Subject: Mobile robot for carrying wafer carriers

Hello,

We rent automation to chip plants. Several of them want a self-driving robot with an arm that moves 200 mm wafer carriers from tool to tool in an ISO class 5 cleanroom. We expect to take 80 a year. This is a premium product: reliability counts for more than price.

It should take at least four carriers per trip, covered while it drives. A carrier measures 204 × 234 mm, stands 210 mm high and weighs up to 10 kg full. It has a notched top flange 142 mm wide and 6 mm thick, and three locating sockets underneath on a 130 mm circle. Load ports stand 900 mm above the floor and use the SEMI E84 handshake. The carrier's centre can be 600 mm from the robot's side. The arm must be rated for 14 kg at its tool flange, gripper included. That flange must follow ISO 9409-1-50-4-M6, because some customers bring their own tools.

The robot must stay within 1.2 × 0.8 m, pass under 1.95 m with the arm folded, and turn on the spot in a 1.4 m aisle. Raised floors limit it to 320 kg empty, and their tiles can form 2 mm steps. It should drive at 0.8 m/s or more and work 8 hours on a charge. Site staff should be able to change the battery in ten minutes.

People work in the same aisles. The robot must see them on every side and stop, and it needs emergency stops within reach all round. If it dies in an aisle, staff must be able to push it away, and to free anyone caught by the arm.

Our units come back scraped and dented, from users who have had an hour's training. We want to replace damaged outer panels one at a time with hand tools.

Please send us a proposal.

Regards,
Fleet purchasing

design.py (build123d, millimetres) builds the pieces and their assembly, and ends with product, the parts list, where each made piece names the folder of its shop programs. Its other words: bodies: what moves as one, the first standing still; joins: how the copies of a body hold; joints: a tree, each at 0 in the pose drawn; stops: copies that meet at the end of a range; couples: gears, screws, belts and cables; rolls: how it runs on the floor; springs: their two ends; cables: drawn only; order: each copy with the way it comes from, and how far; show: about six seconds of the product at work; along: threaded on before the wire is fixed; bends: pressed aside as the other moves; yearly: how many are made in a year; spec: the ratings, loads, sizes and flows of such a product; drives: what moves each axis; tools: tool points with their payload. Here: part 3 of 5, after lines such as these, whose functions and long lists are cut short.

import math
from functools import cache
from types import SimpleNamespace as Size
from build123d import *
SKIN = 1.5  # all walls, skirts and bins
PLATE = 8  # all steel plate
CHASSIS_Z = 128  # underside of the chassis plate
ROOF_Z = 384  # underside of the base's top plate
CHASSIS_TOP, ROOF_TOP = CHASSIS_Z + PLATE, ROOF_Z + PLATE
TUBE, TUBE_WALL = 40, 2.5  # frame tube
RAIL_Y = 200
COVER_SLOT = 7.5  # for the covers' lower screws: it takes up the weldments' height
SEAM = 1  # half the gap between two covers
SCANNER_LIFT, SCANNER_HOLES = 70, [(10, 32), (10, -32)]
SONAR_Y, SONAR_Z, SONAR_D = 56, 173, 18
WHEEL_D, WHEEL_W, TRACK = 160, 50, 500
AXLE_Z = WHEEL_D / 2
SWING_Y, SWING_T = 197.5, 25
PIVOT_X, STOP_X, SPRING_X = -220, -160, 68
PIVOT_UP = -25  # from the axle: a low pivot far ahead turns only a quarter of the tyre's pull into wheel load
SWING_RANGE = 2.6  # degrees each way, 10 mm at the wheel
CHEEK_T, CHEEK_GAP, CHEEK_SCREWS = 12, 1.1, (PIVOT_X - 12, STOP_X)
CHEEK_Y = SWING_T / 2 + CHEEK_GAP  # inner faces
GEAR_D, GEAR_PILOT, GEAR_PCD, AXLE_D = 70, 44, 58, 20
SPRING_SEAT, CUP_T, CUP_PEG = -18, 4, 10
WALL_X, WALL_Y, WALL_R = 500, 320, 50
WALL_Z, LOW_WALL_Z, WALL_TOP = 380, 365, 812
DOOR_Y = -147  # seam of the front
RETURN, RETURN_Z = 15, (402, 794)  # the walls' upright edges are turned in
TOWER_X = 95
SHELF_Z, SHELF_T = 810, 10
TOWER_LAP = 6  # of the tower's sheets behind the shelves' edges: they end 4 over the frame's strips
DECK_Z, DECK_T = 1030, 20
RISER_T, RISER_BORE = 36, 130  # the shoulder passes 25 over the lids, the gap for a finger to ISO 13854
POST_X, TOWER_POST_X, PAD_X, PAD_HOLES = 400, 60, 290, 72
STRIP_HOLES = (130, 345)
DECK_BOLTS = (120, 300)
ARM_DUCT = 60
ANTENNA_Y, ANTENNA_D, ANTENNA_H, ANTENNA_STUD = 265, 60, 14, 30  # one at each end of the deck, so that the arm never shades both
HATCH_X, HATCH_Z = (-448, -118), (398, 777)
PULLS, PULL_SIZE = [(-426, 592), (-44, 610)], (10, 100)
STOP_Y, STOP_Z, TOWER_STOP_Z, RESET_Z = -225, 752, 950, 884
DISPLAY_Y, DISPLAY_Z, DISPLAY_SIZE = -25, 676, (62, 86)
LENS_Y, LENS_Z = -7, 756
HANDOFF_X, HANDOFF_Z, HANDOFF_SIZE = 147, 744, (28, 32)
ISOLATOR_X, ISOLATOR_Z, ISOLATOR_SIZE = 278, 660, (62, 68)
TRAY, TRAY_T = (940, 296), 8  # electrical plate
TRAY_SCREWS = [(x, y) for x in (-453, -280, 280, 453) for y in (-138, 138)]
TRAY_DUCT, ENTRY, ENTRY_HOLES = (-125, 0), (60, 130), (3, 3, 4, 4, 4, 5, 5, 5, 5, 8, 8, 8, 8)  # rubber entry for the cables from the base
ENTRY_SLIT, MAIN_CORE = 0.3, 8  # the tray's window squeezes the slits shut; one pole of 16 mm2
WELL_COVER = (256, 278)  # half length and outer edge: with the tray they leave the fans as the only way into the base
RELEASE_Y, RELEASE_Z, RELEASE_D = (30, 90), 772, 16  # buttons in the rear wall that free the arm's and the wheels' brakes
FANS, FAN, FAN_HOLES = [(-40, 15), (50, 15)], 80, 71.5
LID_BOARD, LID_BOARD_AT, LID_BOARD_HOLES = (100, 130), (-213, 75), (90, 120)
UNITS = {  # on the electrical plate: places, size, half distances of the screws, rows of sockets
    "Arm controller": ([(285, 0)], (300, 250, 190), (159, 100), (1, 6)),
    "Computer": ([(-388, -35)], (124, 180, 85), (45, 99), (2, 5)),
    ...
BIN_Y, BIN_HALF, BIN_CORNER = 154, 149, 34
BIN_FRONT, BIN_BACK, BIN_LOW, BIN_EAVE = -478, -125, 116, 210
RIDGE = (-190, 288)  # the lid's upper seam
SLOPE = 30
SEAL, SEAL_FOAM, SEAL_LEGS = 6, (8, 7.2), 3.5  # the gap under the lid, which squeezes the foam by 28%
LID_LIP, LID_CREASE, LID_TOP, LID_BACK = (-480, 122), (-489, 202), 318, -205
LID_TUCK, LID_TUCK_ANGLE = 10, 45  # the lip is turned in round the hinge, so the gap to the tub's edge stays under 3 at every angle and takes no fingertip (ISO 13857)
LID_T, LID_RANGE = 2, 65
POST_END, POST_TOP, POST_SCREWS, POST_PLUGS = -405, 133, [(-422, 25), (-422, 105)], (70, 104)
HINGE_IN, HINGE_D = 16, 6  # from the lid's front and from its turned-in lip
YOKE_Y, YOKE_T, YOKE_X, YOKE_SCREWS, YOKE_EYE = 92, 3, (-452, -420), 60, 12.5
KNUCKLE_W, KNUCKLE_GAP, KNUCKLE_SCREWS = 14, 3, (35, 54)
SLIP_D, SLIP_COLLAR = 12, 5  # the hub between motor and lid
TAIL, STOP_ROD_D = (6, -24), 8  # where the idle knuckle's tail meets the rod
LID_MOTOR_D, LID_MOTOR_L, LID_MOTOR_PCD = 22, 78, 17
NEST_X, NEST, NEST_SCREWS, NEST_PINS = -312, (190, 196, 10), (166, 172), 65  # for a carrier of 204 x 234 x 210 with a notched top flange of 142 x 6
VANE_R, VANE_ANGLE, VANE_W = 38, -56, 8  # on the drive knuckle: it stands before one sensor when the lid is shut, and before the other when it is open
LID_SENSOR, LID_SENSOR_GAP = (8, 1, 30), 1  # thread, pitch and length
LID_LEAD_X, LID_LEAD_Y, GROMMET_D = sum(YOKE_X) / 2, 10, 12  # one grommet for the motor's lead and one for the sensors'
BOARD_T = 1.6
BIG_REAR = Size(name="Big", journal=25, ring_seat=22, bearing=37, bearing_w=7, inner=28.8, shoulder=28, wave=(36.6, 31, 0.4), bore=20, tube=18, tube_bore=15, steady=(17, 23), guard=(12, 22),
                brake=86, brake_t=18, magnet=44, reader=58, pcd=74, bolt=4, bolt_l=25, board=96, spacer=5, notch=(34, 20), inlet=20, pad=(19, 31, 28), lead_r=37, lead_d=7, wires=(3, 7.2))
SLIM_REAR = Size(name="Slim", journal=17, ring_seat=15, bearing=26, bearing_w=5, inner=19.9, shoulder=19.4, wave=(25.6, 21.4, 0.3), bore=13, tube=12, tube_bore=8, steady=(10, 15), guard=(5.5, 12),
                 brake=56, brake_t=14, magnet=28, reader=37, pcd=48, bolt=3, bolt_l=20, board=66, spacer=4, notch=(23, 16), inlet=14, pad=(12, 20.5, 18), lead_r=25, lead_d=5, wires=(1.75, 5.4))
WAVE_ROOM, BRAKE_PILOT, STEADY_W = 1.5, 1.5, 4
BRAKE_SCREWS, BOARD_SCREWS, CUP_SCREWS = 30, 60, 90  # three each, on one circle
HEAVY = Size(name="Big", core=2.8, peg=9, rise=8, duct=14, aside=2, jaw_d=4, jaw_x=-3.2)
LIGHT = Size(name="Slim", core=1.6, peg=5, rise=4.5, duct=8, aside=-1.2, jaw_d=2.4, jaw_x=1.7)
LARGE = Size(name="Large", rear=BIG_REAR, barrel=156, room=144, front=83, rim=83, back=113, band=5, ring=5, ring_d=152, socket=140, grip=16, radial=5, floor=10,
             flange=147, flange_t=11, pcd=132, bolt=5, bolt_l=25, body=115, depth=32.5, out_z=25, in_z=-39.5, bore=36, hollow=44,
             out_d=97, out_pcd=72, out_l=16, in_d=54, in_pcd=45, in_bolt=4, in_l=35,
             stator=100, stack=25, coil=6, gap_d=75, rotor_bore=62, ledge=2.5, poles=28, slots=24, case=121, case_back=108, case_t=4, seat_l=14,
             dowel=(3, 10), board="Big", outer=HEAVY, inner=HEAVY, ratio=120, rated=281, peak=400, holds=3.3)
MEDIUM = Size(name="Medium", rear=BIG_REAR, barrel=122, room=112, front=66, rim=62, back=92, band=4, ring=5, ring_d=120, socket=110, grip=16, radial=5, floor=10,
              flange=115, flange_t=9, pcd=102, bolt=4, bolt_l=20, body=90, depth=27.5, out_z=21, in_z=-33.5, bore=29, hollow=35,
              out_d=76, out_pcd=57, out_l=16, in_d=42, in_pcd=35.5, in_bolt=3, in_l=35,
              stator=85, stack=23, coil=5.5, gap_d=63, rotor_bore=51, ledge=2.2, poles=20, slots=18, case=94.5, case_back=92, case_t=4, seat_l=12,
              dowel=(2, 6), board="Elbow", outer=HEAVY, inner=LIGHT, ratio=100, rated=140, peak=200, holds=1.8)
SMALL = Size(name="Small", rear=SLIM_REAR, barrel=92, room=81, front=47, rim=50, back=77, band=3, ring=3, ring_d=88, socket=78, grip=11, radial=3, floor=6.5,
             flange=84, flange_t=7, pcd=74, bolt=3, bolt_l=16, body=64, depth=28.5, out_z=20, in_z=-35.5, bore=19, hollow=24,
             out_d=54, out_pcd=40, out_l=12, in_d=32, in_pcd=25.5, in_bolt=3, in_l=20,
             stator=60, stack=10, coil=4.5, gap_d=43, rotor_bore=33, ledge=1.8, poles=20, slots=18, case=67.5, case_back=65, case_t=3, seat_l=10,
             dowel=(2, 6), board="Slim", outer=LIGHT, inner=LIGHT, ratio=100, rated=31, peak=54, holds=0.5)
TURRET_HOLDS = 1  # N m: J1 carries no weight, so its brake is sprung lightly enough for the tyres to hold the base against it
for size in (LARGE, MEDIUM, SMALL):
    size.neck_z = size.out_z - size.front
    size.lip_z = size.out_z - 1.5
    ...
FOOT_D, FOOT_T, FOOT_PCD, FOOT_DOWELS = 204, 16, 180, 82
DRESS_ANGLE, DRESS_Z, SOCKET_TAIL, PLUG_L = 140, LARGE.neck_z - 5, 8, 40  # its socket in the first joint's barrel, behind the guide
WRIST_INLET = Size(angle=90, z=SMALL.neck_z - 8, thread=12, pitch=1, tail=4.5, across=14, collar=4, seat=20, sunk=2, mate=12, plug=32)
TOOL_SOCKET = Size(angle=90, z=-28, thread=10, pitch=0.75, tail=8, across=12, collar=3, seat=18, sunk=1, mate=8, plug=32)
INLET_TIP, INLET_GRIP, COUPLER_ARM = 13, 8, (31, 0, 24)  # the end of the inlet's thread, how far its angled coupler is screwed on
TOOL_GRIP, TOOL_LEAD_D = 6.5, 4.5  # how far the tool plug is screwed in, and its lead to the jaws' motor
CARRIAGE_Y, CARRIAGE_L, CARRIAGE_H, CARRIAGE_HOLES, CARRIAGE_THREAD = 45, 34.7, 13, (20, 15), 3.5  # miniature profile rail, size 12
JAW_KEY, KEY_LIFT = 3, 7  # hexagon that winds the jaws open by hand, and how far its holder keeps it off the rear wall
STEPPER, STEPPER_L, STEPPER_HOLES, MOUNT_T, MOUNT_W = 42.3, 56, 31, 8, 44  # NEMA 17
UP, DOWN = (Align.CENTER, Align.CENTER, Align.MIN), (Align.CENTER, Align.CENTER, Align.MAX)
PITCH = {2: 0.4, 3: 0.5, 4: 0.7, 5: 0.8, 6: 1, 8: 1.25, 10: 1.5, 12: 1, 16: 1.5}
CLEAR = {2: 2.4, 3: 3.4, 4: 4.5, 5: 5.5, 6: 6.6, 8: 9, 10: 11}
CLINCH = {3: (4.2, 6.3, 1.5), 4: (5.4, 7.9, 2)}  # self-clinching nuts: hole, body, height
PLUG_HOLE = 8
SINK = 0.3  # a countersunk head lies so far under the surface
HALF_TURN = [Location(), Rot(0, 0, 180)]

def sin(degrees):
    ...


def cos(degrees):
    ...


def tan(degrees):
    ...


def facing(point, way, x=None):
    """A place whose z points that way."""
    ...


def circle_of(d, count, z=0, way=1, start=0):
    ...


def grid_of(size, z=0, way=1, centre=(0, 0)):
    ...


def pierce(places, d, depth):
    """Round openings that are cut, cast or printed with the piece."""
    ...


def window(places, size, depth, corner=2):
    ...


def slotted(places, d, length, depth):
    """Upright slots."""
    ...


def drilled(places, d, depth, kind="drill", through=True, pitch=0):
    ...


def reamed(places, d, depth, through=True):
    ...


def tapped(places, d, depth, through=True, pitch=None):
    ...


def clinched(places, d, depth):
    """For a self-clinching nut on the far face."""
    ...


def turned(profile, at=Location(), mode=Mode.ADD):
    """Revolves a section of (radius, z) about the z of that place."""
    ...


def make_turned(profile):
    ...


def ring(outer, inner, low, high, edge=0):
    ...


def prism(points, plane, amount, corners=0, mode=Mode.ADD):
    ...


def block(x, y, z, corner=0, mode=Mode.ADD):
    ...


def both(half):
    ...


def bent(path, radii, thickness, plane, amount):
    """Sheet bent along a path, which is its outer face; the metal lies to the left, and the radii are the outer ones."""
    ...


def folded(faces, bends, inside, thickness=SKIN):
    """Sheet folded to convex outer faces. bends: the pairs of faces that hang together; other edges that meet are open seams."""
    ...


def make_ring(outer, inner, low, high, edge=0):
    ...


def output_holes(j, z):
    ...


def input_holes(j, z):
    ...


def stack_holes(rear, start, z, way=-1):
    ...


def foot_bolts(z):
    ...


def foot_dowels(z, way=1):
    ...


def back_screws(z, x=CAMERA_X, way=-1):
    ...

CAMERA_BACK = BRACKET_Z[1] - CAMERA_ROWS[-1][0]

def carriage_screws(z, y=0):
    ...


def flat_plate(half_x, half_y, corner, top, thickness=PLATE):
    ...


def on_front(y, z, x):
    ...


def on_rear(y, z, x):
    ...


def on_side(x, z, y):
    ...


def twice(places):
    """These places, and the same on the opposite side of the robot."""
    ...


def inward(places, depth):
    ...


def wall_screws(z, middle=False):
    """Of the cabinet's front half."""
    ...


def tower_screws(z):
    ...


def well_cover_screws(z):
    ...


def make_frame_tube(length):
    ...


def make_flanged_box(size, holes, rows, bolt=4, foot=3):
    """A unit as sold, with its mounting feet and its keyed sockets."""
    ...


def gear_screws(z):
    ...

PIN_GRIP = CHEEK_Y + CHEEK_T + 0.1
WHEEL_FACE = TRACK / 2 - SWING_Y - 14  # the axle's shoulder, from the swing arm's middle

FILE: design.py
def make_wheel_axle():
    end = WHEEL_FACE + 27.5
    with BuildPart() as axle:
        turned([(0, -SWING_T / 2 - 19.9), (13, -SWING_T / 2 - 19.9), (13, WHEEL_FACE), (AXLE_D / 2, WHEEL_FACE), (AXLE_D / 2, end, 0.8), (0, end)])
        block(both(3), (6.5, 11), (WHEEL_FACE + 3, WHEEL_FACE + 25), mode=Mode.SUBTRACT)  # keyway to DIN 6885
        pierce([Pos(0, 0, end)], 6, 16)
    return axle.part


def make_key():
    with BuildPart() as key:
        block(both(3), (6.5, 12.5), (WHEEL_FACE + 3, WHEEL_FACE + 25))
    return key.part


def make_wheel_hub():
    half, rim = WHEEL_W / 2, WHEEL_D / 2 - 12
    with BuildPart() as hub:
        turned([(AXLE_D / 2 + 0.01, -14, 0.8), (22, -14), (22, -5), (rim - 6, -5), (rim - 6, -half), (rim, -half), (rim, half), (rim - 6, half), (rim - 6, 5), (22, 5), (22, 14), (AXLE_D / 2 + 0.01, 14)])
        block(both(3.02), (0, 12.8), both(14), mode=Mode.SUBTRACT)
    return hub.part


def make_tyre():
    r = WHEEL_D / 2
    return make_turned([(r - 12, -WHEEL_W / 2), (r, -WHEEL_W / 2, 3), (r, WHEEL_W / 2, 3), (r - 12, WHEEL_W / 2)])


# ================================================================ cabinet
RAIL_TOP = ROOF_TOP + PLATE + TUBE
STRIP_Z = SHELF_Z - SHELF_T - PLATE
CROWN_Z = DECK_Z - DECK_T - PLATE


def make_frame_pad():
    with BuildPart() as pad:
        block(both(30), both(PAD_HOLES / 2 + 14), (0, PLATE), 5)
        pierce(grid_of((0, PAD_HOLES), PLATE), CLEAR[8], PLATE)
    return pad.part


def make_frame_rail():
    return make_frame_tube(2 * POST_X + TUBE + 20)


def make_corner_post():
    return make_frame_tube(STRIP_Z - RAIL_TOP)


def make_tower_post():
    return make_frame_tube(CROWN_Z - RAIL_TOP)


def make_shelf_strip():
    with BuildPart() as strip:
        block((TOWER_POST_X + TUBE / 2, POST_X + 35), both(28), (0, PLATE))
        pierce([Pos(x, 0, PLATE) for x in STRIP_HOLES], CLEAR[6], PLATE)
    return strip.part


def make_tower_crown():
    with BuildPart() as crown:
        flat_plate(TOWER_X - 6, RAIL_Y + 35, 6, CROWN_Z + PLATE)
        pierce([Pos(0, 0, CROWN_Z + PLATE)], 2 * ARM_DUCT, PLATE)
        tapped(grid_of(DECK_BOLTS, CROWN_Z + PLATE), 8, PLATE)
    return crown.part


def tower_sheet_screws():
    return [on_front(y, DECK_Z - DECK_T / 2, TOWER_X - SKIN) for y in (-280, 0, 280)]


ANTENNAS = twice([Pos(0, -ANTENNA_Y, DECK_Z)])


def make_deck():
    with BuildPart() as deck:
        flat_plate(TOWER_X - 2 * SKIN, WALL_Y - SKIN, 2, DECK_Z, DECK_T)
        pierce([Pos(0, 0, DECK_Z)], ARM_DUCT, DECK_T)
        drilled(grid_of(DECK_BOLTS, DECK_Z), CLEAR[8], DECK_T)
        drilled(ANTENNAS, 12.5, DECK_T)
        tapped(foot_bolts(DECK_Z), 10, DECK_T)
        reamed(foot_dowels(DECK_Z), 6, DECK_T)
        tapped(inward(twice(tower_screws(DECK_Z - DECK_T / 2) + tower_sheet_screws()), SKIN), 4, 8, through=False)
    return deck.part


def make_antenna():
    """A low dome on a hollow M12 x 1 stud; the deck is its ground plane."""
    r = ANTENNA_D / 2
    with BuildPart() as antenna:
        turned([(0, -ANTENNA_STUD), (6, -ANTENNA_STUD, 0.5), (6, 0), (r, 0), (r - 2, ANTENNA_H), (0, ANTENNA_H)])
        fillet(antenna.edges().group_by(Axis.Z)[-1], 6)
    return antenna.part


def riser_profile():
    return ring(FOOT_D, RISER_BORE, 0, RISER_T, 0.5)


def make_riser():
    with BuildPart() as riser:
        turned(riser_profile())
        drilled(foot_bolts(RISER_T), CLEAR[10], RISER_T)
        placing, clocking = foot_dowels(RISER_T)
        reamed([placing], 6.03, RISER_T)
        drilled([clocking], CLEAR[6], RISER_T)  # that dowel passes free, up to the foot's slot
    return riser.part


BINS = [turn * Pos(0, y, SHELF_Z) for turn in HALF_TURN for y in both(BIN_Y)]


def nest_screws(z):
    return grid_of(NEST_SCREWS, z, -1, (NEST_X, 0))


def yoke_screws(z):
    return grid_of((0, 2 * YOKE_SCREWS), z, -1, (sum(YOKE_X) / 2, 0))


def lid_leads_window(place, depth):
    size = GROMMET_D + 6
    window([place * Pos(LID_LEAD_X, 0)], (size, size + 2 * LID_LEAD_Y), depth, 6)


def strip_screws(z):
    return [facing((-x, y, z), (0, 0, -1)) for x in STRIP_HOLES for y in both(RAIL_Y)]


def make_shelf():
    """The cabinet's top under two bins."""
    with BuildPart() as shelf:
        with BuildSketch(Plane.XY.offset(SHELF_Z)) as outline:
            Polygon((SKIN - WALL_X, SKIN - WALL_Y), (-TOWER_X, SKIN - WALL_Y), (-TOWER_X, WALL_Y - SKIN), (SKIN - WALL_X, WALL_Y - SKIN), align=None)
            fillet(outline.vertices().group_by(Axis.X)[0], WALL_R - 1)
        extrude(amount=-SHELF_T)
        for place in BINS[:2]:
            window([place * Pos(NEST_X, 0)], (130, 50), SHELF_T, 15)
            lid_leads_window(place, SHELF_T)
            pierce([place * p for p in yoke_screws(-SHELF_T)], 12, SHELF_T)
            drilled([place * p for p in nest_screws(-SHELF_T)], CLEAR[5], SHELF_T)
        tapped(strip_screws(SHELF_Z - SHELF_T), 6, SHELF_T)
        tapped(inward(wall_screws(SHELF_Z - SHELF_T / 2), SKIN), 4, 8, through=False)
    return shelf.part


def panel_screws(near, upper):
    """Of the front half's corner wall (near) or of its wide wall."""
    return [p for p in wall_screws(SHELF_Z - SHELF_T / 2 if upper else ROOF_Z + PLATE / 2) if (p.position.Y < DOOR_Y) == near]


def hatch_screws(y):
    return [on_side(x, z, y) for x in (HATCH_X[0] + 30, HATCH_X[1] - 30) for z in (HATCH_Z[0] + 9, HATCH_Z[1] - 9)]


FRONT_STOP, TOWER_STOP, RESET = on_front(STOP_Y, STOP_Z, WALL_X), on_side(0, TOWER_STOP_Z, WALL_Y), on_side(0, RESET_Z, WALL_Y)
DISPLAY, LENS = on_front(DISPLAY_Y, DISPLAY_Z, WALL_X), on_front(LENS_Y, LENS_Z, WALL_X)
HANDOFF, ISOLATOR = on_side(HANDOFF_X, HANDOFF_Z, WALL_Y), on_side(ISOLATOR_X, ISOLATOR_Z, WALL_Y)
RELEASES = [on_rear(-y, RELEASE_Z, WALL_X) for y in RELEASE_Y]
KEY_PLACE = facing((WALL_X + KEY_LIFT, 60, RELEASE_Z), (0, 1, 0), (1, 0, 0))
HATCH_PULL, TOWER_PULL = on_side(*PULLS[0], WALL_Y + SKIN), on_side(*PULLS[1], WALL_Y)


def wall_panel(path, low, top):
    """Upright sheet along a path, with a turned-in edge and its reliefs at each end."""
    points, (first, last) = [Vector(*p) for p in path], RETURN_Z
    bent(path, [WALL_R] * (len(path) - 2), SKIN, Plane.XY.offset(low), top - low)
    for end, beside, sense in ((points[0], points[1], 1), (points[-1], points[-2], -1)):
        along = (beside - end).normalized()
        left = Vector(0, 0, sense).cross(along)
        window([facing(end + Vector(0, 0, (first + last) / 2), tuple(-left), tuple(along))], (10, last - first + 4), SKIN, 0.9)
        bent([tuple(p)[:2] for p in (end + left * RETURN, end, end + along * 7)][::sense], (2 * SKIN,), SKIN, Plane.XY.offset(first), last - first)


def make_corner_wall():
    with BuildPart() as wall:
        wall_panel([(-WALL_X, DOOR_Y - SEAM), (-WALL_X, -WALL_Y), (-TOWER_X - SEAM, -WALL_Y)], LOW_WALL_Z, WALL_TOP)
        window([on_side(sum(HATCH_X) / 2, sum(HATCH_Z) / 2, WALL_Y)], (HATCH_X[1] - HATCH_X[0] - 24, HATCH_Z[1] - HATCH_Z[0] - 36), SKIN, 8)
        pierce([FRONT_STOP], 22.3, SKIN)
        pierce(panel_screws(True, True), CLEAR[4], SKIN)
        slotted(panel_screws(True, False), CLEAR[4], COVER_SLOT, SKIN)
        clinched(hatch_screws(WALL_Y), 3, SKIN)
    return wall.part


def make_hatch():
    with BuildPart() as hatch:
        prism([(HATCH_X[0], HATCH_Z[0]), (HATCH_X[1], HATCH_Z[0]), (HATCH_X[1], HATCH_Z[1]), (HATCH_X[0], HATCH_Z[1])], Plane.XZ.offset(WALL_Y), SKIN, 5)
        window([HATCH_PULL], PULL_SIZE, SKIN)
        pierce(hatch_screws(WALL_Y + SKIN), CLEAR[3], SKIN)
    return hatch.part


def wide_wall():
    wall_panel([(-TOWER_X - SEAM, WALL_Y), (-WALL_X, WALL_Y), (-WALL_X, DOOR_Y + SEAM)], WALL_Z, WALL_TOP)
    pierce(panel_screws(False, True), CLEAR[4], SKIN)
    slotted(panel_screws(False, False), CLEAR[4], COVER_SLOT, SKIN)


def make_front_wall():
    with BuildPart() as wall:
        wide_wall()
        window([DISPLAY], DISPLAY_SIZE, SKIN)
        pierce([LENS], SONAR_D, SKIN)
    return wall.part


def make_rear_wall():
    with BuildPart() as wall:
        wide_wall()
        window([Rot(0, 0, 180) * HANDOFF], HANDOFF_SIZE, SKIN)
        window([Rot(0, 0, 180) * ISOLATOR], ISOLATOR_SIZE, SKIN)
        pierce([Rot(0, 0, 180) * p for p in RELEASES], RELEASE_D, SKIN)
        window([on_front(y, 660 + 12 * k, WALL_X) for y in (-40, 60, 160) for k in range(8)], (80, 5), SKIN)  # air inlet
    return wall.part

def make_tower_wall():
    with BuildPart() as wall:
        wall_panel([(-TOWER_X, -WALL_Y), (TOWER_X, -WALL_Y)], WALL_Z, DECK_Z)
        window([TOWER_PULL], PULL_SIZE, SKIN)
        pierce([TOWER_STOP], 22.3, SKIN)
        pierce([RESET], 12, SKIN)
        pierce(tower_screws(DECK_Z - DECK_T / 2), CLEAR[4], SKIN)
        slotted(tower_screws(ROOF_Z + PLATE / 2), CLEAR[4], COVER_SLOT, SKIN)
    return wall.part


def make_tower_sheet():
    half, low = WALL_Y - SKIN - 0.3, SHELF_Z - TOWER_LAP
    with BuildPart() as sheet:
        prism([(-half, low), (half, low), (half, DECK_Z), (-half, DECK_Z)], Plane.YZ.offset(SKIN - TOWER_X), SKIN, 1.5)
        pierce(tower_sheet_screws(), CLEAR[4], SKIN)
    return sheet.part


def make_stop_body():
    return make_turned([(0, -13), (11, -13), (11, 0), (25, 0), (25, 1, 0.3), (14.75, 1), (14.75, 11, 1), (9.2, 11), (9.2, 5), (0, 5)])


def make_stop_head():
    with BuildPart() as head:
        turned([(0, 10.2), (9.1, 10.2), (9.1, 20), (20, 20, 1.2), (20, 39), (0, 39)])
        fillet(head.edges().group_by(Axis.Z)[-1], 9.5)
    return head.part


def make_stop_nut():
    return make_ring(29, 22, -SKIN - 6, -SKIN, 0.5)


def make_stop_contacts():
    with BuildPart() as contacts:
        block(both(15), both(15), (-19, -13), 3)
        for x in both(5.1):
            block((x - 4.9, x + 4.9), both(19), (-47, -19))
    return contacts.part


def unit_screws(name, z):
    places, size, holes, rows = UNITS[name]
    return [p for centre in places for p in grid_of((2 * holes[0], 2 * holes[1]), z, centre=centre)]


def make_tray():
    top = ROOF_TOP + TRAY_T
    with BuildPart() as tray:
        flat_plate(TRAY[0] / 2, TRAY[1] / 2, 5, top, TRAY_T)
        window([Pos(*TRAY_DUCT, top)], ENTRY, TRAY_T, 12)
        pierce([Pos(*p, top) for p in FANS], FAN - 4, TRAY_T)
        drilled([Pos(*p, top) for p in TRAY_SCREWS], CLEAR[4], TRAY_T)
        tapped([p for name in UNITS for p in unit_screws(name, top)] + [p for c in FANS for p in grid_of((FAN_HOLES, FAN_HOLES), top, centre=c)], 4, TRAY_T)
        tapped(grid_of(LID_BOARD_HOLES, top, centre=LID_BOARD_AT), 3, TRAY_T)
    return tray.part


def make_well_cover():
    with BuildPart() as cover:
        block(both(WELL_COVER[0]), (TRAY[1] / 2 + 0.2, WELL_COVER[1]), (ROOF_TOP, ROOF_TOP + SKIN), 2)
        pierce(well_cover_screws(ROOF_TOP + SKIN), CLEAR[4], SKIN)
    return cover.part


def entry_holes():
    """Diameter and place of each."""
    return list(zip(ENTRY_HOLES, [Vector(x, y) for y in range(-48, 49, 16) for x in both(16)]))


def make_cable_entry():
    """z = 0 is the tray's top. The plugs pass the tray's window first, each cable is pressed in through its slit, and then a lip snaps under the tray."""
    x, y = ENTRY[0] / 2, ENTRY[1] / 2
    with BuildPart() as entry:
        block(both(x + 3), both(y + 3), (0, 3), 15)
        block(both(x + 0.1), both(y + 0.1), (-TRAY_T, 0), 12)
        with BuildSketch(Plane.XY.offset(-TRAY_T)) as lip:
            RectangleRounded(2 * x + 1.6, 2 * y + 1.6, 12.8)
        extrude(lip.sketch, -2.5, taper=30)
        for d, at in entry_holes():
            pierce([Pos(at.X, at.Y, 3)], d, TRAY_T + 6)
            block((at.X, math.copysign(ENTRY[0], at.X)), (at.Y - ENTRY_SLIT / 2, at.Y + ENTRY_SLIT / 2), (-TRAY_T - 3, 3), mode=Mode.SUBTRACT)
    return entry.part


def make_unit(name):
    return make_flanged_box(*UNITS[name][1:])


def make_fan():
    with BuildPart() as fan:
        block(both(FAN / 2), both(FAN / 2), (0, 25), 4)
        turned(ring(FAN - 4, 32, 0, 25), mode=Mode.SUBTRACT)
        with Locations((0, 0, 12)), PolarLocations(27, 7):
            Box(23, 18, 1.2, rotation=(35, 0, 0))
        pierce(grid_of((FAN_HOLES, FAN_HOLES), 25), CLEAR[4], 25)
    return fan.part


def make_lid_board():
    with BuildPart() as board:
        block(both(LID_BOARD[0] / 2), both(LID_BOARD[1] / 2), (0, BOARD_T))
        pierce(grid_of(LID_BOARD_HOLES, BOARD_T), 3.2, BOARD_T)
    return board.part


# ---------------------------------------------------------------- bins and lids
def seam(x):
    """Height of the lid's lower edge."""
    return RIDGE[1] + (x - RIDGE[0]) * tan(SLOPE)


POST_X_BEND = BIN_FRONT + 1 + BIN_CORNER
LIP_UP = (Vector(LID_CREASE[0], 0, LID_CREASE[1]) - Vector(LID_LIP[0], 0, LID_LIP[1])).normalized()
LIP_IN = Vector(LIP_UP.Z, 0, -LIP_UP.X)
HINGE = Vector(LID_LIP[0], 0, LID_LIP[1]) + (LIP_UP * tan(LID_TUCK_ANGLE / 2) + LIP_IN) * HINGE_IN
TUCK = Vector(LID_LIP[0], 0, LID_LIP[1]) + (LIP_IN * sin(LID_TUCK_ANGLE) - LIP_UP * cos(LID_TUCK_ANGLE)) * LID_TUCK
KNUCKLE_Y = YOKE_Y + KNUCKLE_GAP + KNUCKLE_W / 2
KNUCKLES = [facing(HINGE + Vector(0, y, 0), (0, -1, 0), tuple(LIP_IN)) for y in both(KNUCKLE_Y)]
STOP_ROD = HINGE + (LIP_IN * (TAIL[0] + STOP_ROD_D / 2) + LIP_UP * TAIL[1]).rotate(Axis.Y, -LID_RANGE)
MOTOR_EAR = facing(HINGE + Vector(0, YOKE_Y - YOKE_T, 0), (0, 1, 0), (1, 0, 0))
LID_SENSORS = [Pos(LIP_IN.rotate(Axis.Y, -VANE_ANGLE - turn) * VANE_R) * MOTOR_EAR for turn in (0, LID_RANGE)]
LID_LEADS = [Pos(LID_LEAD_X, y) for y in both(LID_LEAD_Y)]


def make_bin_tub():
    """Front, floor, back and inner slope in one."""
    wide, narrow, top = BIN_HALF - SKIN, BIN_HALF - BIN_CORNER - 1, (RIDGE[0] + 1, RIDGE[1] - SEAL)
    with BuildPart() as tub:
        bent([(BIN_FRONT, BIN_LOW), (BIN_FRONT, 0), (BIN_BACK, 0), (BIN_BACK, BIN_EAVE), top], [2 * SKIN] * 3, SKIN, Plane.XZ.offset(-wide), 2 * wide)
        for k in (-1, 1):
            corner = [(BIN_FRONT - 1, narrow - 3), (BIN_FRONT + 5, narrow - 3), (BIN_FRONT + 5, narrow + 3), (POST_X_BEND + 1, wide - 1), (POST_X_BEND + 1, BIN_HALF), (BIN_FRONT - 1, BIN_HALF)]
            prism([(x, k * y) for x, y in corner], Plane.XY, 6, mode=Mode.SUBTRACT)
            block((BIN_FRONT - 1, BIN_FRONT + 5), (k * narrow, k * BIN_HALF), (0, BIN_LOW), mode=Mode.SUBTRACT)
        pierce([Pos(NEST_X, 0, SKIN)], 32, SKIN)  # room for the sensor's nut and its socket wrench
        lid_leads_window(Pos(0, 0, SKIN), SKIN)
        pierce(nest_screws(0), CLEAR[5], SKIN)
        pierce(yoke_screws(0), CLEAR[4], SKIN)
    return tub.part


def make_bin_side():
    start = POST_X_BEND + 3
    with BuildPart() as side:
        prism([(start, 0), (BIN_BACK, 0), (BIN_BACK, BIN_EAVE), (RIDGE[0] + 1, seam(RIDGE[0] + 1) - SEAL), (start, seam(start) - SEAL)], Plane.XZ.offset(-SKIN / 2), SKIN, 1)
        clinched([on_side(x, z, SKIN / 2) for x, z in POST_SCREWS], 3, SKIN)
    return side.part


def post_corner(hand, ahead, z):
    """A point of a post's slanted face, so far in front of its bend."""
    return POST_X_BEND - 0.6 - ahead, hand * (BIN_HALF + SKIN - ahead), z


def post_plugs(hand):
    return [facing(post_corner(hand, BIN_CORNER - 6, z), (-1, hand, 0)) for z in POST_PLUGS]


def make_bin_post(hand):
    """Grey corner of a bin; hand is the sign of its y. In front of the hinge its top edge follows the lid's sweep."""
    y, edge = hand * (BIN_HALF + SKIN), [post_corner(hand, 0, z) for z in (0, POST_TOP)]
    slant = [post_corner(hand, *p) for p in ((POST_X_BEND - HINGE.X - 2, HINGE.Z - 4), (BIN_CORNER + 1, BIN_LOW - 2), (BIN_CORNER + 1, 0))]
    with BuildPart() as post:
        folded([[*edge, (POST_END, y, POST_TOP), (POST_END, y, 0)], [*edge, *slant]], [(0, 1)], (NEST_X, 0, 50))
        pierce([facing((x, y, z), (0, hand, 0)) for x, z in POST_SCREWS], CLEAR[3], SKIN)
        pierce(post_plugs(hand), PLUG_HOLE, SKIN)
    return post.part


def make_bin_seal():
    """Black foam trim astride a side's sloping edge, drawn free."""
    a, b, (wide, high) = POST_X_BEND + 8, RIDGE[0] - 1, SEAL_FOAM
    with BuildPart() as strip:
        with BuildSketch(Plane((a, 0, seam(a) - SEAL), x_dir=(0, 1, 0), z_dir=(cos(SLOPE), 0, sin(SLOPE)))):
            with Locations((0, (high - SEAL_LEGS) / 2)):
                RectangleRounded(wide, high + SEAL_LEGS, 2)
            Rectangle(SKIN, SEAL_LEGS, align=(Align.CENTER, Align.MAX), mode=Mode.SUBTRACT)
        extrude(amount=(b - a) / cos(SLOPE))
    return strip.part


def lid_corner(height):
    """x where the lid's corner face meets its side, on a line that rises at SLOPE through that point."""
    lean, (x, z) = LIP_UP.X / LIP_UP.Z, height
    return (LID_LIP[0] + BIN_CORNER + lean * (z - x * tan(SLOPE) - LID_LIP[1])) / (1 - lean * tan(SLOPE))


def knuckle_screws(x):
    return [facing((x, y, 0), (-1, 0, 0)) for y in KNUCKLE_SCREWS]


def make_lid():
    def roof(x):
        return LID_CREASE[1] + (x - LID_CREASE[0]) * tan(SLOPE)

    def across(point, half=BIN_HALF):
        return [(point[0], y, point[1]) for y in both(half)]

    knee, high, low = LID_CREASE[0] + (LID_TOP - LID_CREASE[1]) / tan(SLOPE), lid_corner(LID_CREASE), lid_corner(RIDGE)
    lip, crease = across(LID_LIP, BIN_HALF - BIN_CORNER), across(LID_CREASE, BIN_HALF - BIN_CORNER)
    eave, foot = across((high, roof(high))), across((low, seam(low)))
    crest, back, ridge = across((knee, LID_TOP)), across((LID_BACK, LID_TOP)), across(RIDGE)
    faces = [[crease[0], eave[0], crest[0], crest[1], eave[1], crease[1]], [*lip, *crease[::-1]], [*crest, *back[::-1]], [*back, *ridge[::-1]]]
    faces += [[lip[k], foot[k], eave[k], crease[k]] for k in (0, 1)] + [[foot[k], ridge[k], back[k], crest[k], eave[k]] for k in (0, 1)]
    faces.append([*lip, *across((TUCK.X, TUCK.Z), BIN_HALF - BIN_CORNER - 3)[::-1]])
    with BuildPart() as lid:
        folded(faces, [(0, 1), (0, 2), (2, 3), (0, 4), (0, 5), (0, 6), (0, 7), (1, 8)], (NEST_X, 0, 200), LID_T)
        pierce([k * p for k in KNUCKLES for p in knuckle_screws(-HINGE_IN)], CLEAR[4], LID_T)
    return lid.part


def knuckle_body(foot):
    """x into the lid, y up its front, z along the hinge. foot: the outline below the hinge."""
    back, top = LID_T - HINGE_IN, KNUCKLE_SCREWS[1] + 8
    with BuildSketch(Plane.XY.offset(-KNUCKLE_W / 2)) as outline:
        Polygon((back, -4), *foot, (10, 12), (back + 10, 24), (back + 10, top), (back, top), align=None)
        fillet(outline.vertices().filter_by(lambda v: TAIL[1] < v.Y < top), 6)
        fillet(outline.vertices().filter_by(lambda v: v.Y < TAIL[1]), 3)
    extrude(outline.sketch, KNUCKLE_W)
    tapped(knuckle_screws(back), 4, 10)


def make_knuckle():
    """On the idle pin; its tail is the open lid's stop."""
    with BuildPart() as knuckle:
        knuckle_body([(TAIL[0] - 9, -12), (TAIL[0] - 9, TAIL[1] - 6), (TAIL[0], TAIL[1] - 6), (TAIL[0], -14), (10, -7)])
        reamed([Pos(0, 0, KNUCKLE_W / 2)], HINGE_D, KNUCKLE_W)
        tapped([facing((10, 0, 0), (1, 0, 0))], 4, 8)
    return knuckle.part


def make_drive_knuckle():
    """On the lid's side of the slip hub, so its vane tells where the lid is, whatever has moved it."""
    vane = [Vector(along, across).rotate(Axis.Z, VANE_ANGLE) for along, across in ((VANE_R + 5, -VANE_W / 2), (VANE_R + 5, VANE_W / 2), (14, VANE_W / 2))]
    with BuildPart() as knuckle:
        knuckle_body([(2, -12), *[(p.X, p.Y) for p in vane]])
        reamed([Pos(0, 0, KNUCKLE_W / 2)], SLIP_D, KNUCKLE_W)
    return knuckle.part


SLIP_SCREW = facing((SLIP_D / 2, 0, -(KNUCKLE_W + SLIP_COLLAR) / 2), (1, 0, 0))


def make_slip_hub():
    """Knurled sleeve round a friction core, whose collar is screwed to the shaft's flat; drawn as one."""
    ends = (-KNUCKLE_W / 2 - SLIP_COLLAR, KNUCKLE_W / 2)
    with BuildPart() as hub:
        turned(ring(SLIP_D + 0.04, HINGE_D + 0.02, *ends, 0.3))
        block((2.52, HINGE_D / 2 + 0.5), both(2), ends)
        pierce([SLIP_SCREW], 3, 4)
    return hub.part


def make_stop_rod():
    """Through both ears, and on behind the idle knuckle."""
    with BuildPart() as rod:
        Cylinder(STOP_ROD_D / 2, YOKE_Y + KNUCKLE_Y + KNUCKLE_W / 2, align=UP)
    return rod.part


def lid_motor_screws(z):
    return circle_of(LID_MOTOR_PCD, 3, z)


def make_hinge_yoke():
    """Two ears for the lid's motor and sensors, its idle pin and its stop rod; the lid's lip swings in under their eyes."""
    x, z, top, (near, far) = HINGE.X, HINGE.Z, HINGE.Z + 18, YOKE_X
    with BuildPart() as yoke:
        bent([(-YOKE_Y, top), (-YOKE_Y, SKIN), (YOKE_Y, SKIN), (YOKE_Y, top)], [2 * YOKE_T + 1] * 2, YOKE_T, Plane.YZ.offset(x - 13), far - x + 13)
        with BuildSketch(Plane.XZ):
            Polygon((near, 0), (far, 0), (far, top), (near, top), (x, z + 8), (x, z), (near, z - 7), align=None)
            with Locations((x, z)):
                Circle(YOKE_EYE)
        extrude(amount=BIN_HALF, both=True, mode=Mode.INTERSECT)
        pierce([p * Pos(0, 0, SKIN + YOKE_T) for p in LID_LEADS], GROMMET_D, YOKE_T)
        tapped([p * Pos(0, 0, YOKE_T) for p in LID_SENSORS], LID_SENSOR[0], YOKE_T, pitch=LID_SENSOR[1])
        pierce([MOTOR_EAR * Pos(0, 0, YOKE_T)], 10.2, YOKE_T)
        drilled([MOTOR_EAR * p for p in lid_motor_screws(YOKE_T)], CLEAR[2], YOKE_T)
        reamed([facing(HINGE - Vector(0, YOKE_Y, 0), (0, -1, 0))], 8, YOKE_T)
        reamed([facing(STOP_ROD + Vector(0, k * YOKE_Y, 0), (0, k, 0)) for k in (-1, 1)], STOP_ROD_D + 0.03, YOKE_T)
        clinched(yoke_screws(SKIN), 4, YOKE_T)
    return yoke.part


def make_lid_motor():
    r = LID_MOTOR_D / 2
    with BuildPart() as motor:
        turned([(0, -LID_MOTOR_L), (r, -LID_MOTOR_L, 1), (r, 0), (5, 0), (5, 2), (3.05, 2), (3.05, -8), (0, -8)])
        pierce(lid_motor_screws(0), 2, 4)
    return motor.part


def make_lid_motor_shaft():
    end = YOKE_T + KNUCKLE_GAP + KNUCKLE_W + SLIP_COLLAR
    with BuildPart() as shaft:
        turned([(0, -7.9), (HINGE_D / 2 - 0.01, -7.9), (HINGE_D / 2 - 0.01, end, 0.4), (0, end)])
        block((2.5, 4), both(3), (5, end), mode=Mode.SUBTRACT)
    return shaft.part


SENSOR_FACE = YOKE_T + KNUCKLE_GAP - LID_SENSOR_GAP


def make_lid_sensor():
    """z = 0 is the inner face of the yoke's ear."""
    d, pitch, length = LID_SENSOR
    return make_turned([(0, SENSOR_FACE - length), (d / 2, SENSOR_FACE - length, 0.5), (d / 2, SENSOR_FACE, 0.5), (0, SENSOR_FACE)])


def nest_pins(z):
    return [Pos(NEST_X, 0) * p for p in circle_of(2 * NEST_PINS, 3, z)]


def make_nest():
    x, y, z = NEST
    with BuildPart() as nest:
        block((NEST_X - x / 2, NEST_X + x / 2), both(y / 2), (SKIN, SKIN + z), 12)
        tapped(nest_screws(SKIN), 5, z)
        tapped([Pos(NEST_X, 0, SKIN + z)], 12, z)
        reamed(nest_pins(SKIN + z), 8, z)
    return nest.part


def nest_pin_profile():
    return [(0, -9), (4.015, -9, 0.5), (4.015, 0), (6, 0), (6, 7), (5.2, 10), (3, 12.2), (0, 13)]


def make_nest_pin():
    return make_turned(nest_pin_profile())


def make_carrier_sensor():
    return make_turned([(0, -45), (6, -45, 0.5), (6, 3, 0.5), (0, 3)])


# ================================================================ pieces
GREY, SILVER, DARK, WHITE = "#625f68 paint", "#c4c4c8 paint", "#3c4245 paint", "#e6e5e9 paint"
ALU, ALU_SHEET, ALU_CAST, STEEL, STEEL_SHEET = "aluminium 6061-T6", "aluminium 5052-H32", "aluminium A356", "mild steel S235", "steel DC01"
PIECES = {}


def made(material, finish, *names):
    for name in names:
        PIECES[name] = {"folder": name.lower().replace(" ", "_"), "material": material, "finish": finish}


def bought(sold_as, *parts):
    """Each part: name, material, finish, grams, and its threads if it has any."""
    for name, material, finish, grams, *threads in parts:
        PIECES[name] = {"bought": sold_as, "material": material, "finish": finish, "grams": grams} | ({"threads": threads[0]} if threads else {})


def threads(places, d, depth, male=False, pitch=None):
    return [{"male": male, "d": d, "pitch": pitch or PITCH[d], "from": p.position, "to": (p * Pos(0, 0, -depth)).position} for p in places]


made(STEEL, DARK, "Chassis plate", "Base post", "Slot floor", "Base roof")
made(STEEL, "#17191d paint", "Slot wall")
made(STEEL_SHEET, DARK, "Skirt", "Left skirt", "Rim", "Battery door")
made(ALU, "aluminium", "Swing arm", "Pivot cheek", "Spring cup", "Deck", "Riser", "Nest", "Knuckle", "Tool post", "Beam", "Motor mount")
made("steel C45", "zinc steel", "Pivot pin")
made("spring steel", "blackened steel", "Wheel spring")
made(STEEL, WHITE, "Frame pad", "Frame rail", "Corner post", "Tower post", "Shelf strip", "Tower crown")
made(ALU_SHEET, WHITE, "Shelf", "Corner wall", "Hatch", "Front wall", "Rear wall", "Tower wall", "Tower sheet", "Bin tub", "Bin side", "Lid")
made(ALU_SHEET, "#9c9c9e paint", "Left bin post", "Right bin post")
made(STEEL, "zinc steel", "Hinge yoke")
made(ALU_SHEET, "aluminium", "Tray")
made("stainless steel 303", "stainless steel", "Nest pin")
made(ALU_CAST, GREY, "Foot", "Base housing", "Shoulder housing", "Elbow housing", "Elbow", "Forearm housing", "Wrist housing")
made(ALU, GREY, "Upper tube", "Forearm tube")
made(ALU, "#b4b5bb paint", "End module")
made(ALU, "black anodised aluminium", "Jaw")
made("PA12", "#b4b5bb paint", "Camera housing")
made("PA12", "#909092 paint", "Cable guide")
made("acrylic", "#dfe8ec plastic", "Light ring")
made("FR4", "green", "Big driver board", "Elbow driver board", "Slim driver board", "Lid board")
for j, gear, motor, grams in (
        (LARGE, "32, 120 to 1, 281 N m mean load, 459 peak, bore 36", "100 x 25, bore 62, 3.9 N m, wound for 2400 rpm", (3060, 900, 400, 760, 270, 560)),
        (MEDIUM, "25, 100 to 1, 140 N m mean load, 204 peak, bore 29", "85 x 23, bore 51, 2.4 N m, wound for 3000 rpm", (1428, 420, 200, 461, 191, 560)),
        (SMALL, "17, 100 to 1, 51 N m mean load, 70 peak, bore 19", "60 x 10, bore 33, 0.5 N m, wound for 4000 rpm", (680, 200, 120, 138, 54, 180))):
    made(ALU, "aluminium", f"{j.name} motor case", f"{j.name} output flange", f"{j.name} cable tube")
    made("steel C45", "blackened steel", f"{j.name} rotor shaft")
    made("ABS", GREY, f"{j.name} cap")
    made("PA12", SILVER, f"{j.name} cap ring")
    bought("strain wave reducer, high-torque hollow unit " + gear, (f"{j.name} reducer", "alloy steel", "grey steel", grams[0]),
           (f"{j.name} reducer output", "bearing steel", "bright steel", grams[1], threads(output_holes(j, j.out_z), j.bolt, 2.2 * j.bolt)),
           (f"{j.name} wave generator", "alloy steel", "bright steel", grams[2], threads(input_holes(j, j.in_z), j.in_bolt, 4.5)))
    bought(f"frameless torque motor {motor}, 48 V", (f"{j.name} stator", "laminated silicon steel, potted copper", "copper", grams[3]), (f"{j.name} rotor", "steel ring with neodymium magnets", "nickel", grams[4]))
    for name, holds in [(j.name, j.holds)] + [("Turret", TURRET_HOLDS)] * (j is LARGE):
        bought(f"thin spring-applied brake {holds} N m, 48 V, bore {j.rear.journal} with flat", (f"{name} brake", "steel", "blackened steel", grams[5], threads(stack_holes(j.rear, CUP_SCREWS, -j.rear.brake_t), 3, 7)),
               (f"{name} brake disc", "steel", "steel", grams[5] // 12))
    bought(f"V-ring seal {j.body}", (f"{j.name} output seal", "rubber NBR", "black rubber", round(j.body / 14)))
for rear, bearing, steady, grams in ((BIG_REAR, 6805, 6703, (1.8, 2.2, 0.9, 4)), (SLIM_REAR, 6803, 6700, (0.7, 1, 0.4, 1.7))):
    PIECES |= {f"{rear.name} bearing {side} ring": {"bought": f"BEARING {bearing}"} for side in ("inner", "outer")}
    bought(f"thin ball bearing {steady}, {rear.steady[0]} x {rear.steady[1]} x {STEADY_W}", *[(f"{rear.name} steady {side} ring", "bearing steel", "bright steel", g) for side, g in zip(("inner", "outer"), grams)])
    bought(f"wave spring washer for bearing {bearing}, {rear.wave[0]} x {rear.wave[1]} x {rear.wave[2]}, 40 N", (f"{rear.name} wave washer", "spring steel", "blackened steel", grams[2]))
    PIECES[f"{rear.name} wave washer"]["flexible"] = True
    bought(f"thermal gap pad {rear.pad[2]} x {rear.pad[1] - rear.pad[0]} x {rear.spacer + 0.5}, 5 W/mK", (f"{rear.name} gap pad", "silicone", "grey rubber", grams[3]))
    bought(f"flanged plain bush {rear.tube_bore - 2} x {rear.tube_bore} x {rear.guard[0]}, flange {rear.guard[1]}, plastic", (f"{rear.name} tube bush", "PA6", "dark grey plastic", rear.guard[0] / 10))
    bought(f"twin magnetic encoder reader {rear.magnet}, absolute 18 bit, 3.3 V", (f"{rear.name} encoder", "PBT-GF30", "black plastic", rear.magnet // 4))
    bought(f"encoder magnet ring {rear.magnet} x {rear.ring_seat}", (f"{rear.name} motor magnet", "steel", "black", rear.magnet // 4))
    bought(f"encoder magnet ring {rear.magnet} x {rear.steady[0]}", (f"{rear.name} output magnet", "steel", "black", rear.magnet // 3))
for line in (HEAVY, LIGHT):
    bought(f"push-in strain-relief grommet, hole {line.duct}, 1.6 mm panel", (f"{line.name} line grommet", "rubber EPDM", "black rubber", line.duct / 20))
made(ALU, "aluminium", "Big encoder cup", "Slim encoder cup", "Castor pad", "Battery rail", "Drive knuckle", "End block")
made(ALU, "black anodised aluminium", "Finger")
made(ALU_SHEET, "aluminium", "Well cover", "Drip tray")
made("stainless steel 303", "stainless steel", "Stop rod")
made("foam", "black rubber", "Large cap gasket", "Medium cap gasket", "Small cap gasket")
made(ALU, "aluminium", "Camera bracket")
made(STEEL, "zinc steel", "Skirt splice")
bought("cleanroom swivel castor 75 x 32, trail 25, crowned tread of conductive polyurethane, holes 80 x 60, 150 kg", ("Castor plate", "steel", "zinc steel", 295), ("Castor fork", "steel", "zinc steel", 280), ("Castor wheel", "polyurethane", "dark grey plastic", 130))
bought("servo gear motor 48 V 400 W with brake and encoder, planetary 20 to 1, 25 N m", ("Wheel gear", "steel", "steel", 1500, threads(gear_screws(-SWING_T / 2), 6, 12)),
       ("Wheel motor", "aluminium", "black paint", 1800), ("Wheel axle", "alloy steel", "bright steel", 280, threads([Pos(0, 0, WHEEL_FACE + 27.5)], 6, 16)))
bought("drive wheel 160 x 50, keyed bore 20, conductive polyurethane, 400 kg", ("Wheel hub", "cast iron", "steel", 1900), ("Tyre", "polyurethane", "black rubber", 330))
bought("parallel key DIN 6885 B 6 x 6 x 22", ("Wheel key", "steel", "steel", 6))
bought("shaft end washer 28 x 6.6 x 3", ("Wheel washer", "steel", "zinc steel", 14))
bought("flanged composite bush 16 x 18 x 12, flange 24", ("Pivot bush", "steel, lined with bronze and PTFE", "bronze", 6))
bought("flanged plain bush 6 x 8 x 4, flange 12, plastic", ("Hinge bush", "PA6", "black plastic", 0.3))
bought("battery, lithium iron phosphate 48 V 60 Ah, with protection, thermistor, 100 A terminal fuse and CAN", ("Battery", "steel", "#24407a paint", 33000))
bought("blind-mate battery connector 60 V 100 A, with charging and CAN contacts", ("Battery dock", "PA6-GF30 V0", "black plastic", 520))
bought("self-adhesive polyamide slide strip 14 x 2", ("Slide strip", "PA6", "white plastic", 22))
bought("slit push-in rubber cable entry 60 x 130, thirteen cables with plugs", ("Cable entry", "rubber EPDM", "black rubber", 115))
bought("safety laser scanner 270 degrees, with Ethernet, 24 V 6 W", ("Scanner", "aluminium", "#d9a028 paint", 950, threads([facing((*p, 0), (0, 0, -1)) for p in SCANNER_HOLES], 6, 14)), ("Scanner hood", "PC", "black plastic", 250))
bought("aluminium spacer 14 x 6.4 x 70", ("Scanner spacer", "aluminium", "aluminium", 23))
bought("charging contact block, two poles, 60 V 30 A", ("Charging block", "PA6-GF30 V0", "black plastic", 220))
bought("twin ideal diode module 80 V 40 A, two inputs with a 40 A fuse each, one output", ("Charging diodes", "aluminium", "black anodised aluminium", 190))
bought("sensor hub, five inputs, 24 V", ("Sensor hub", "PBT-GF30", "black plastic", 130))
bought("depth camera module 5 V 2 W", ("Floor camera", "aluminium", "black paint", 45))
bought("amber LED marker lamp 24 V 1 W", ("Lamp", "PC", "#b87430 plastic", 25))
bought("snap-in ultrasonic sensor 18 mm, 24 V", ("Sonar", "PA6", "#d8d8d8 plastic", 15))
bought("snap-in distance sensor 18 mm, 24 V", ("Lens", "PA6", "black plastic", 15))
bought("push-in rubber grommet with tapered lip, hole 12, bore 6, 3 mm panel", ("Grommet", "rubber EPDM", "black rubber", 0.7))
bought("snap-in push button 12 mm, 24 V", ("Reset button", "PA6", "#34484a plastic", 6))
bought("snap-in push button 16 mm, recessed, two closing contacts, 24 V", ("Release button", "PA6", "#2a5aa8 plastic", 9))
bought("pocket hexagon driver 3 x 33, grip 12 x 30, with a bead on its blade and a self-adhesive slit holder", ("Jaw key", "steel", "bright steel", 28), ("Key holder", "PA6", "black plastic", 2))
bought("snap-in service socket 60 V 30 A", ("Service socket", "PA6", "black plastic", 50))
bought("snap-in status display 24 V 3 W", ("Display", "ABS", "black plastic", 140))
bought("snap-in optical handoff sensor, SEMI E84, 24 V", ("Handoff sensor", "ABS", "black plastic", 40))
bought("snap-in isolator switch, two poles, 60 V 100 A", ("Isolator", "PA6", "#8a3c50 plastic", 220))
bought("snap-in flush pull 100 x 10", ("Pull", "ABS", "#94989a plastic", 8))
bought("self-adhesive reflector 54 x 10", ("Reflector", "acrylic", "#c8ccd0 plastic", 0.3))
bought("self-adhesive safety edge 22 x 8, 24 V", ("Bumper", "rubber EPDM", "black rubber", 260))
bought("self-adhesive foam edge trim 8 x 7 for 1.5 mm sheet, very soft microcellular polyurethane, 5 kPa at 25%", ("Bin seal", "foam", "black rubber", 4))
bought("self-adhesive antistatic pad 26 x 8", ("Jaw pad", "rubber", "black rubber", 0.5))
bought("emergency stop button for a 22 mm hole, yellow collar, two opening contacts, 24 V", ("Stop body", "PA6", "#e0b030 plastic", 14, threads([Location()], 22, 13, True, 1.5)), ("Stop head", "PA6", "#7a1414 plastic", 14),
       ("Stop nut", "PA6", "grey plastic", 4, threads([Pos(0, 0, -SKIN)], 22, 6, pitch=1.5)), ("Stop contacts", "PA6", "grey plastic", 28))
bought("arm controller for direct current, 48 V 1500 W, logic 24 V, two-channel stop input, brake release input", ("Arm controller", "steel", "#8a8d92 paint", 12000))
bought("fanless industrial computer with inertial unit, 24 V 60 W", ("Computer", "aluminium", "black paint", 2600))
bought("network switch, seven ports, with wireless client and two antenna sockets, 24 V 8 W", ("Network switch", "steel", "#40566e paint", 500))
bought("puck antenna 2.4 and 5 GHz, stud M12 x 1, with 1.5 m of coaxial lead and its plug", ("Antenna", "ABS", "black plastic", 70, threads([Location()], 12, ANTENNA_STUD, True)))
bought("two-axis servo driver 48 V, 2 x 30 A peak, logic 24 V, brake outputs with release input, encoder outputs, safe torque off", ("Wheel driver", "aluminium", "aluminium", 900))
bought("two-channel safety controller 24 V, with Ethernet, speed inputs, delayed outputs and a 6 A relay output", ("Safety controller", "PC", "#e0b030 plastic", 400))
bought("converter 48 V to 24 V, 360 W", ("Converter", "aluminium", "aluminium", 800))
bought("contactor 60 V 100 A with precharge, coil 24 V", ("Contactor", "PA6-GF30 V0", "black plastic", 350))
bought("fuse 80 V 80 A in its holder", ("Main fuse", "PA6-GF30 V0", "black plastic", 120))
bought("fuse box 80 V with a minus bar and three fuses, 40 A, 40 A and 10 A", ("Branch fuses", "PA6-GF30 V0", "black plastic", 140))
bought("brake release supply 48 V 3 A, with a protected buffer battery that is charged from 24 V", ("Brake release", "aluminium", "aluminium", 650))
bought("fan 80 x 25 with filter, 24 V 2 W", ("Fan", "PBT-GF30", "black plastic", 90))
bought("aluminium spacer 6 x 3.2 x 8", ("Board spacer", "aluminium", "aluminium", 0.5))
for size in (BIG_REAR, SLIM_REAR):
    bought(f"aluminium spacer 6 x 3.2 x {size.spacer}", (f"{size.name} driver spacer", "aluminium", "aluminium", 0.3))
bought("self-adhesive aluminium rating plate 100 x 35 x 0.5", ("Rating plate", "aluminium", "aluminium", 5))
bought("friction slip hub 12 x 19, bore 6 with flat, 2.5 N m", ("Slip hub", "steel", "steel", 12, threads([SLIP_SCREW], 3, 3.5)))
bought("flanged plain bush 6 x 8 x 8, flange 12, plastic", ("Screw bush", "PA6", "black plastic", 0.4))
bought("optical proximity sensor with background suppression, 24 V", ("Flange sensor", "PBT-GF30", "black plastic", 9))
bought("planetary gear motor 22 mm, 24 V, 8 rpm, 2 N m, with encoder and brake", ("Lid motor", "steel", "steel", 150, threads(lid_motor_screws(0), 2, 4)), ("Lid motor shaft", "steel", "bright steel", 6))
bought("carrier presence sensor and tag reader M12 x 1, 24 V", ("Carrier sensor", "brass", "nickel", 25, threads([Pos(0, 0, 3)], 12, 48, True)))
bought("inductive proximity sensor M8 x 1, 2 mm on all metals, NPN, 24 V, with lead", ("Lid sensor", "stainless steel", "stainless steel", 12, threads([Pos(0, 0, SENSOR_FACE)], LID_SENSOR[0], LID_SENSOR[2], True, LID_SENSOR[1])))
bought("smart camera 5 megapixel with lens, ring light and lamp output, 48 V 8 W, CAN, cooled through its back", ("Camera", "aluminium", "black paint", 120, threads(back_screws(CAMERA_BACK, 0), 3, 5)))
bought("hole plug 8 mm, flat head 11, panel 0.8 to 2.5", ("Hole plug", "PA6", "black plastic", 0.33))
bought("self-adhesive LED strip 3 x 1.5, 24 V 1 W", ("Light strip", "silicone", "white rubber", 2))
bought("panel socket M12 A, 4 pins, M16 thread, with leads, 60 V 4 A", ("Dress socket", "brass", "nickel", 16, threads([Location()], 16, SOCKET_TAIL, True) + threads([Pos(0, 0, 4)], 12, 8)))
bought("moulded cable plug M12 A, 4 pins, straight, 60 V 4 A", ("Dress plug", "PA6", "black plastic", 15, threads([Pos(0, 0, 4)], 12, 7.5, True)))
bought("panel plug M12 A, 4 pins, M12 x 1 thread, with sealing ring, positionable key and 1 m of leads, 60 V 4 A",
       ("Wrist inlet", "brass", "nickel", 12, threads([Location()], WRIST_INLET.thread, WRIST_INLET.tail, True, WRIST_INLET.pitch) + threads([Pos(0, 0, INLET_TIP)], WRIST_INLET.mate, INLET_TIP - WRIST_INLET.collar, True)))
bought("moulded cable socket M12 A, 4 pins, angled, 60 V 4 A", ("Dress coupler", "PA6", "black plastic", 15, threads([Pos(0, 0, INLET_TIP)], WRIST_INLET.mate, INLET_GRIP)))
bought("panel socket M8 A, 4 pins, M10 x 0.75 thread, with sealing ring and crimp contacts, 30 V 3 A",
       ("Tool socket", "brass", "nickel", 6, threads([Location()], TOOL_SOCKET.thread, TOOL_SOCKET.tail, True, TOOL_SOCKET.pitch) + threads([Pos(0, 0, TOOL_SOCKET.collar)], TOOL_SOCKET.mate, TOOL_GRIP + 0.5, pitch=1)))
bought("moulded cable plug M8 A, 4 pins, straight, 30 V 3 A", ("Tool plug", "PA6", "black plastic", 5, threads([Pos(0, 0, TOOL_SOCKET.collar)], TOOL_SOCKET.mate, TOOL_GRIP, True, 1)))
bought("hook-and-loop cable strap 90", ("Upper strap", "fabric", "#2a2830 plastic", 6))
bought("hook-and-loop cable strap 70", ("Forearm strap", "fabric", "#2a2830 plastic", 5))
bought("profile rail miniature 12, 175 long, with two carriages", ("Rail", "steel", "bright steel", 114), ("Carriage", "steel", "steel", 34, threads(carriage_screws(CARRIAGE_H), 3, CARRIAGE_THREAD)))
bought("lead screw stepper motor 17 x 56 with driver, absolute encoder and sensor input, 24 V 2 A, CAN, Tr8 x 2 right and left hand with a hexagon socket 3 in its free end, two nuts", ("Jaw motor", "steel", "black paint", 360, threads(grid_of((STEPPER_HOLES, STEPPER_HOLES)), 3, 4.5)),
       ("Lead screw", "stainless steel", "bright steel", 90), ("Lead nut", "brass", "brass", 20))

PIECES |= {f"Clinch nut M{d}": {"bought": f"CLINCH M{d}"} for d in CLINCH}
PIECES |= {f"Link dowel {j.dowel[0]}": {"bought": f"ISO2338 {j.dowel[0]}x{j.dowel[1]}"} for j in (LARGE, SMALL)}
PIECES |= {"Sensor nut": {"bought": "ISO4035 M12x1"}, "Lid sensor nut": {"bought": "ISO4035 M8x1"}}
PIECES |= {"Cable gland": {"bought": "GLAND M16"}, "Cap insert": {"bought": "INSERT M3x3"}, "E-clip": {"bought": "DIN6799 12"}, "Foot dowel": {"bought": "ISO2338 6x60"}, "Tool dowel": {"bought": "ISO2338 6x12"}, "Hinge pin": {"bought": "ISO2338 6x24"}}


# ================================================================ copies, joints and order of assembly
PLACES, BODIES = {}, {"chassis": []}
JOINS, JOINTS, COUPLES, DRIVES, STOPS, SPRINGS, BENDS, ORDER = [], [], [], [], [], [], [], []
X, Y, Z = Vector(1, 0, 0), Vector(0, 1, 0), Vector(0, 0, 1)
HOME = Location()


def copy(piece, place=HOME, body="chassis"):
    PLACES.setdefault(piece, []).append(place)
    name = f"{piece}-{len(PLACES[piece])}"
    BODIES.setdefault(body, []).append(name)
    return name


def way(place, local=Z):
    return (place * Pos(local)).position - place.position


def spot(place, *point):
    return (place * Pos(*point)).position


def put(names, side=None, travel=0):
    step = {"put": [names] if isinstance(names, str) else list(names)}
    return [step | {"from": side, "travel": travel} if travel else step]


def group(name, steps):
    ORDER.append({"group": name, "steps": steps})
    return "@" + name


def join(kind, first, *others):
    JOINS.extend([first, other, kind] for other in others)


def screws(kind, d, length, places, body="chassis", room=3):
    """One step for the screws of each direction. All get medium threadlocker; those of the reducers are class 12.9."""
    piece, lots = f"{kind} screw M{d}x{length}", {}
    PIECES[piece] = {"bought": {"Cap": "ISO4762", "Button": "ISO7380", "Sunk": "ISO10642", "Set": "ISO4026"}[kind] + f" M{d}x{length}"}
    for place in inward(places, SINK * (kind == "Sunk")):
        lots.setdefault(tuple(round(v, 6) for v in way(place)), []).append(copy(piece, place, body))
    return [step for side, names in lots.items() for step in put(names, side, length + room)]


def clinch_nuts(d, places, thickness, sheet):
    """Behind the holes at these places."""
    seats = [p * Pos(0, 0, -thickness) * Rot(180, 0, 0) for p in places]
    nuts = [copy(f"Clinch nut M{d}", seat) for seat in seats]
    join("press", sheet, *nuts)
    return put(nuts, way(seats[0]), 12)


def hinge(name, on, moves, at, axis, **more):
    JOINTS.append({"name": name, "type": "hinge", "on": on, "moves": moves, "at": at, "axis": axis} | more)


def within(place, places):
    return [place * p for p in places]


def inserted(piece, place, host, kind, travel=70):
    name = copy(piece, place)
    join(kind, name, host)
    return put(name, way(place), travel)


def wheel_drive(side, label, plate):
    """Swing arm, gear motor and wheel, hung under the chassis plate."""
    arm_body, wheel_body = f"{label} swing arm", f"{label} wheel"
    at = facing((0, side * SWING_Y, AXLE_Z), (0, -1, 0), (1, 0, 0))
    out, outward = at * Rot(90 + 90 * side, 0, 0), Y * side
    arm, gear, motor = copy("Swing arm", at, arm_body), copy("Wheel gear", out, arm_body), copy("Wheel motor", out, arm_body)
    axle, key = copy("Wheel axle", out, wheel_body), copy("Wheel key", out, wheel_body)
    hub, tyre = [copy(p, out * Pos(0, 0, WHEEL_FACE + 14), wheel_body) for p in ("Wheel hub", "Tyre")]
    steps = put(arm)
    for k in (-1, 1):
        bush = copy("Pivot bush", facing((PIVOT_X, side * SWING_Y + k * SWING_T / 2, AXLE_Z + PIVOT_UP), (0, k, 0)), arm_body)
        join("press", bush, arm)
        steps += put(bush, Y * k, 20)
    low, high = Vector(SPRING_X, side * SWING_Y, AXLE_Z + SPRING_SEAT), Vector(SPRING_X, side * SWING_Y, CHASSIS_Z)
    low_cup, high_cup = copy("Spring cup", Pos(low), arm_body), copy("Spring cup", facing(high, -Z))
    spring = copy("Wheel spring", Pos(low + Z * CUP_T))
    JOINS.extend([[low_cup, arm, "press"], [high_cup, plate, "press"]])
    steps += put(low_cup, Z, 70) + put([gear, motor, axle], -outward, 90) + screws("Cap", 6, 35, within(out, gear_screws(SWING_T / 2)), arm_body)
    cheeks, pins = [], []
    for k in (-1, 1):
        cheeks.append(copy("Pivot cheek", Pos(0, k * (CHEEK_Y + CHEEK_T / 2), 0) * at))
        steps += put(cheeks[-1], Y * k, 220)
    for x in (PIVOT_X, STOP_X):
        place = facing((x, side * SWING_Y, AXLE_Z + PIVOT_UP), outward, (0, 0, 1))
        pins.append(copy("Pivot pin", place))
        steps += put(pins[-1], outward, 120) + put(copy("E-clip", place * Pos(0, 0, -PIN_GRIP - 1.35)), -Z, 60)
    steps += put(key, way(out, Y), 60) + put([hub, tyre], outward, 60) + put(copy("Wheel washer", out * Pos(0, 0, WHEEL_FACE + 28), wheel_body), outward, 30)
    steps += screws("Cap", 6, 16, [out * Pos(0, 0, WHEEL_FACE + 31)], wheel_body) + put(spring, Z, 120)
    unit = group(f"{label} drive", steps)
    ORDER.extend(put(high_cup, -Z, 30) + put(unit, -Z, 160))
    hinge(f"{label} suspension", "chassis", arm_body, (PIVOT_X, side * SWING_Y, AXLE_Z + PIVOT_UP), Y, range=both(SWING_RANGE))
    hinge(wheel_body, arm_body, wheel_body, at.position, Y)
    STOPS.extend({"joint": f"{label} suspension", "at": end, "between": [arm, pins[1]]} for end in both(SWING_RANGE))
    SPRINGS.append({"copy": spring, "from": [arm_body, low + Z * CUP_T], "to": ["chassis", high - Z * CUP_T]})
    DRIVES.append({"joint": wheel_body, "by": [motor, axle], "rated": 25, "peak": 70, "speed": 720, "brake": True})
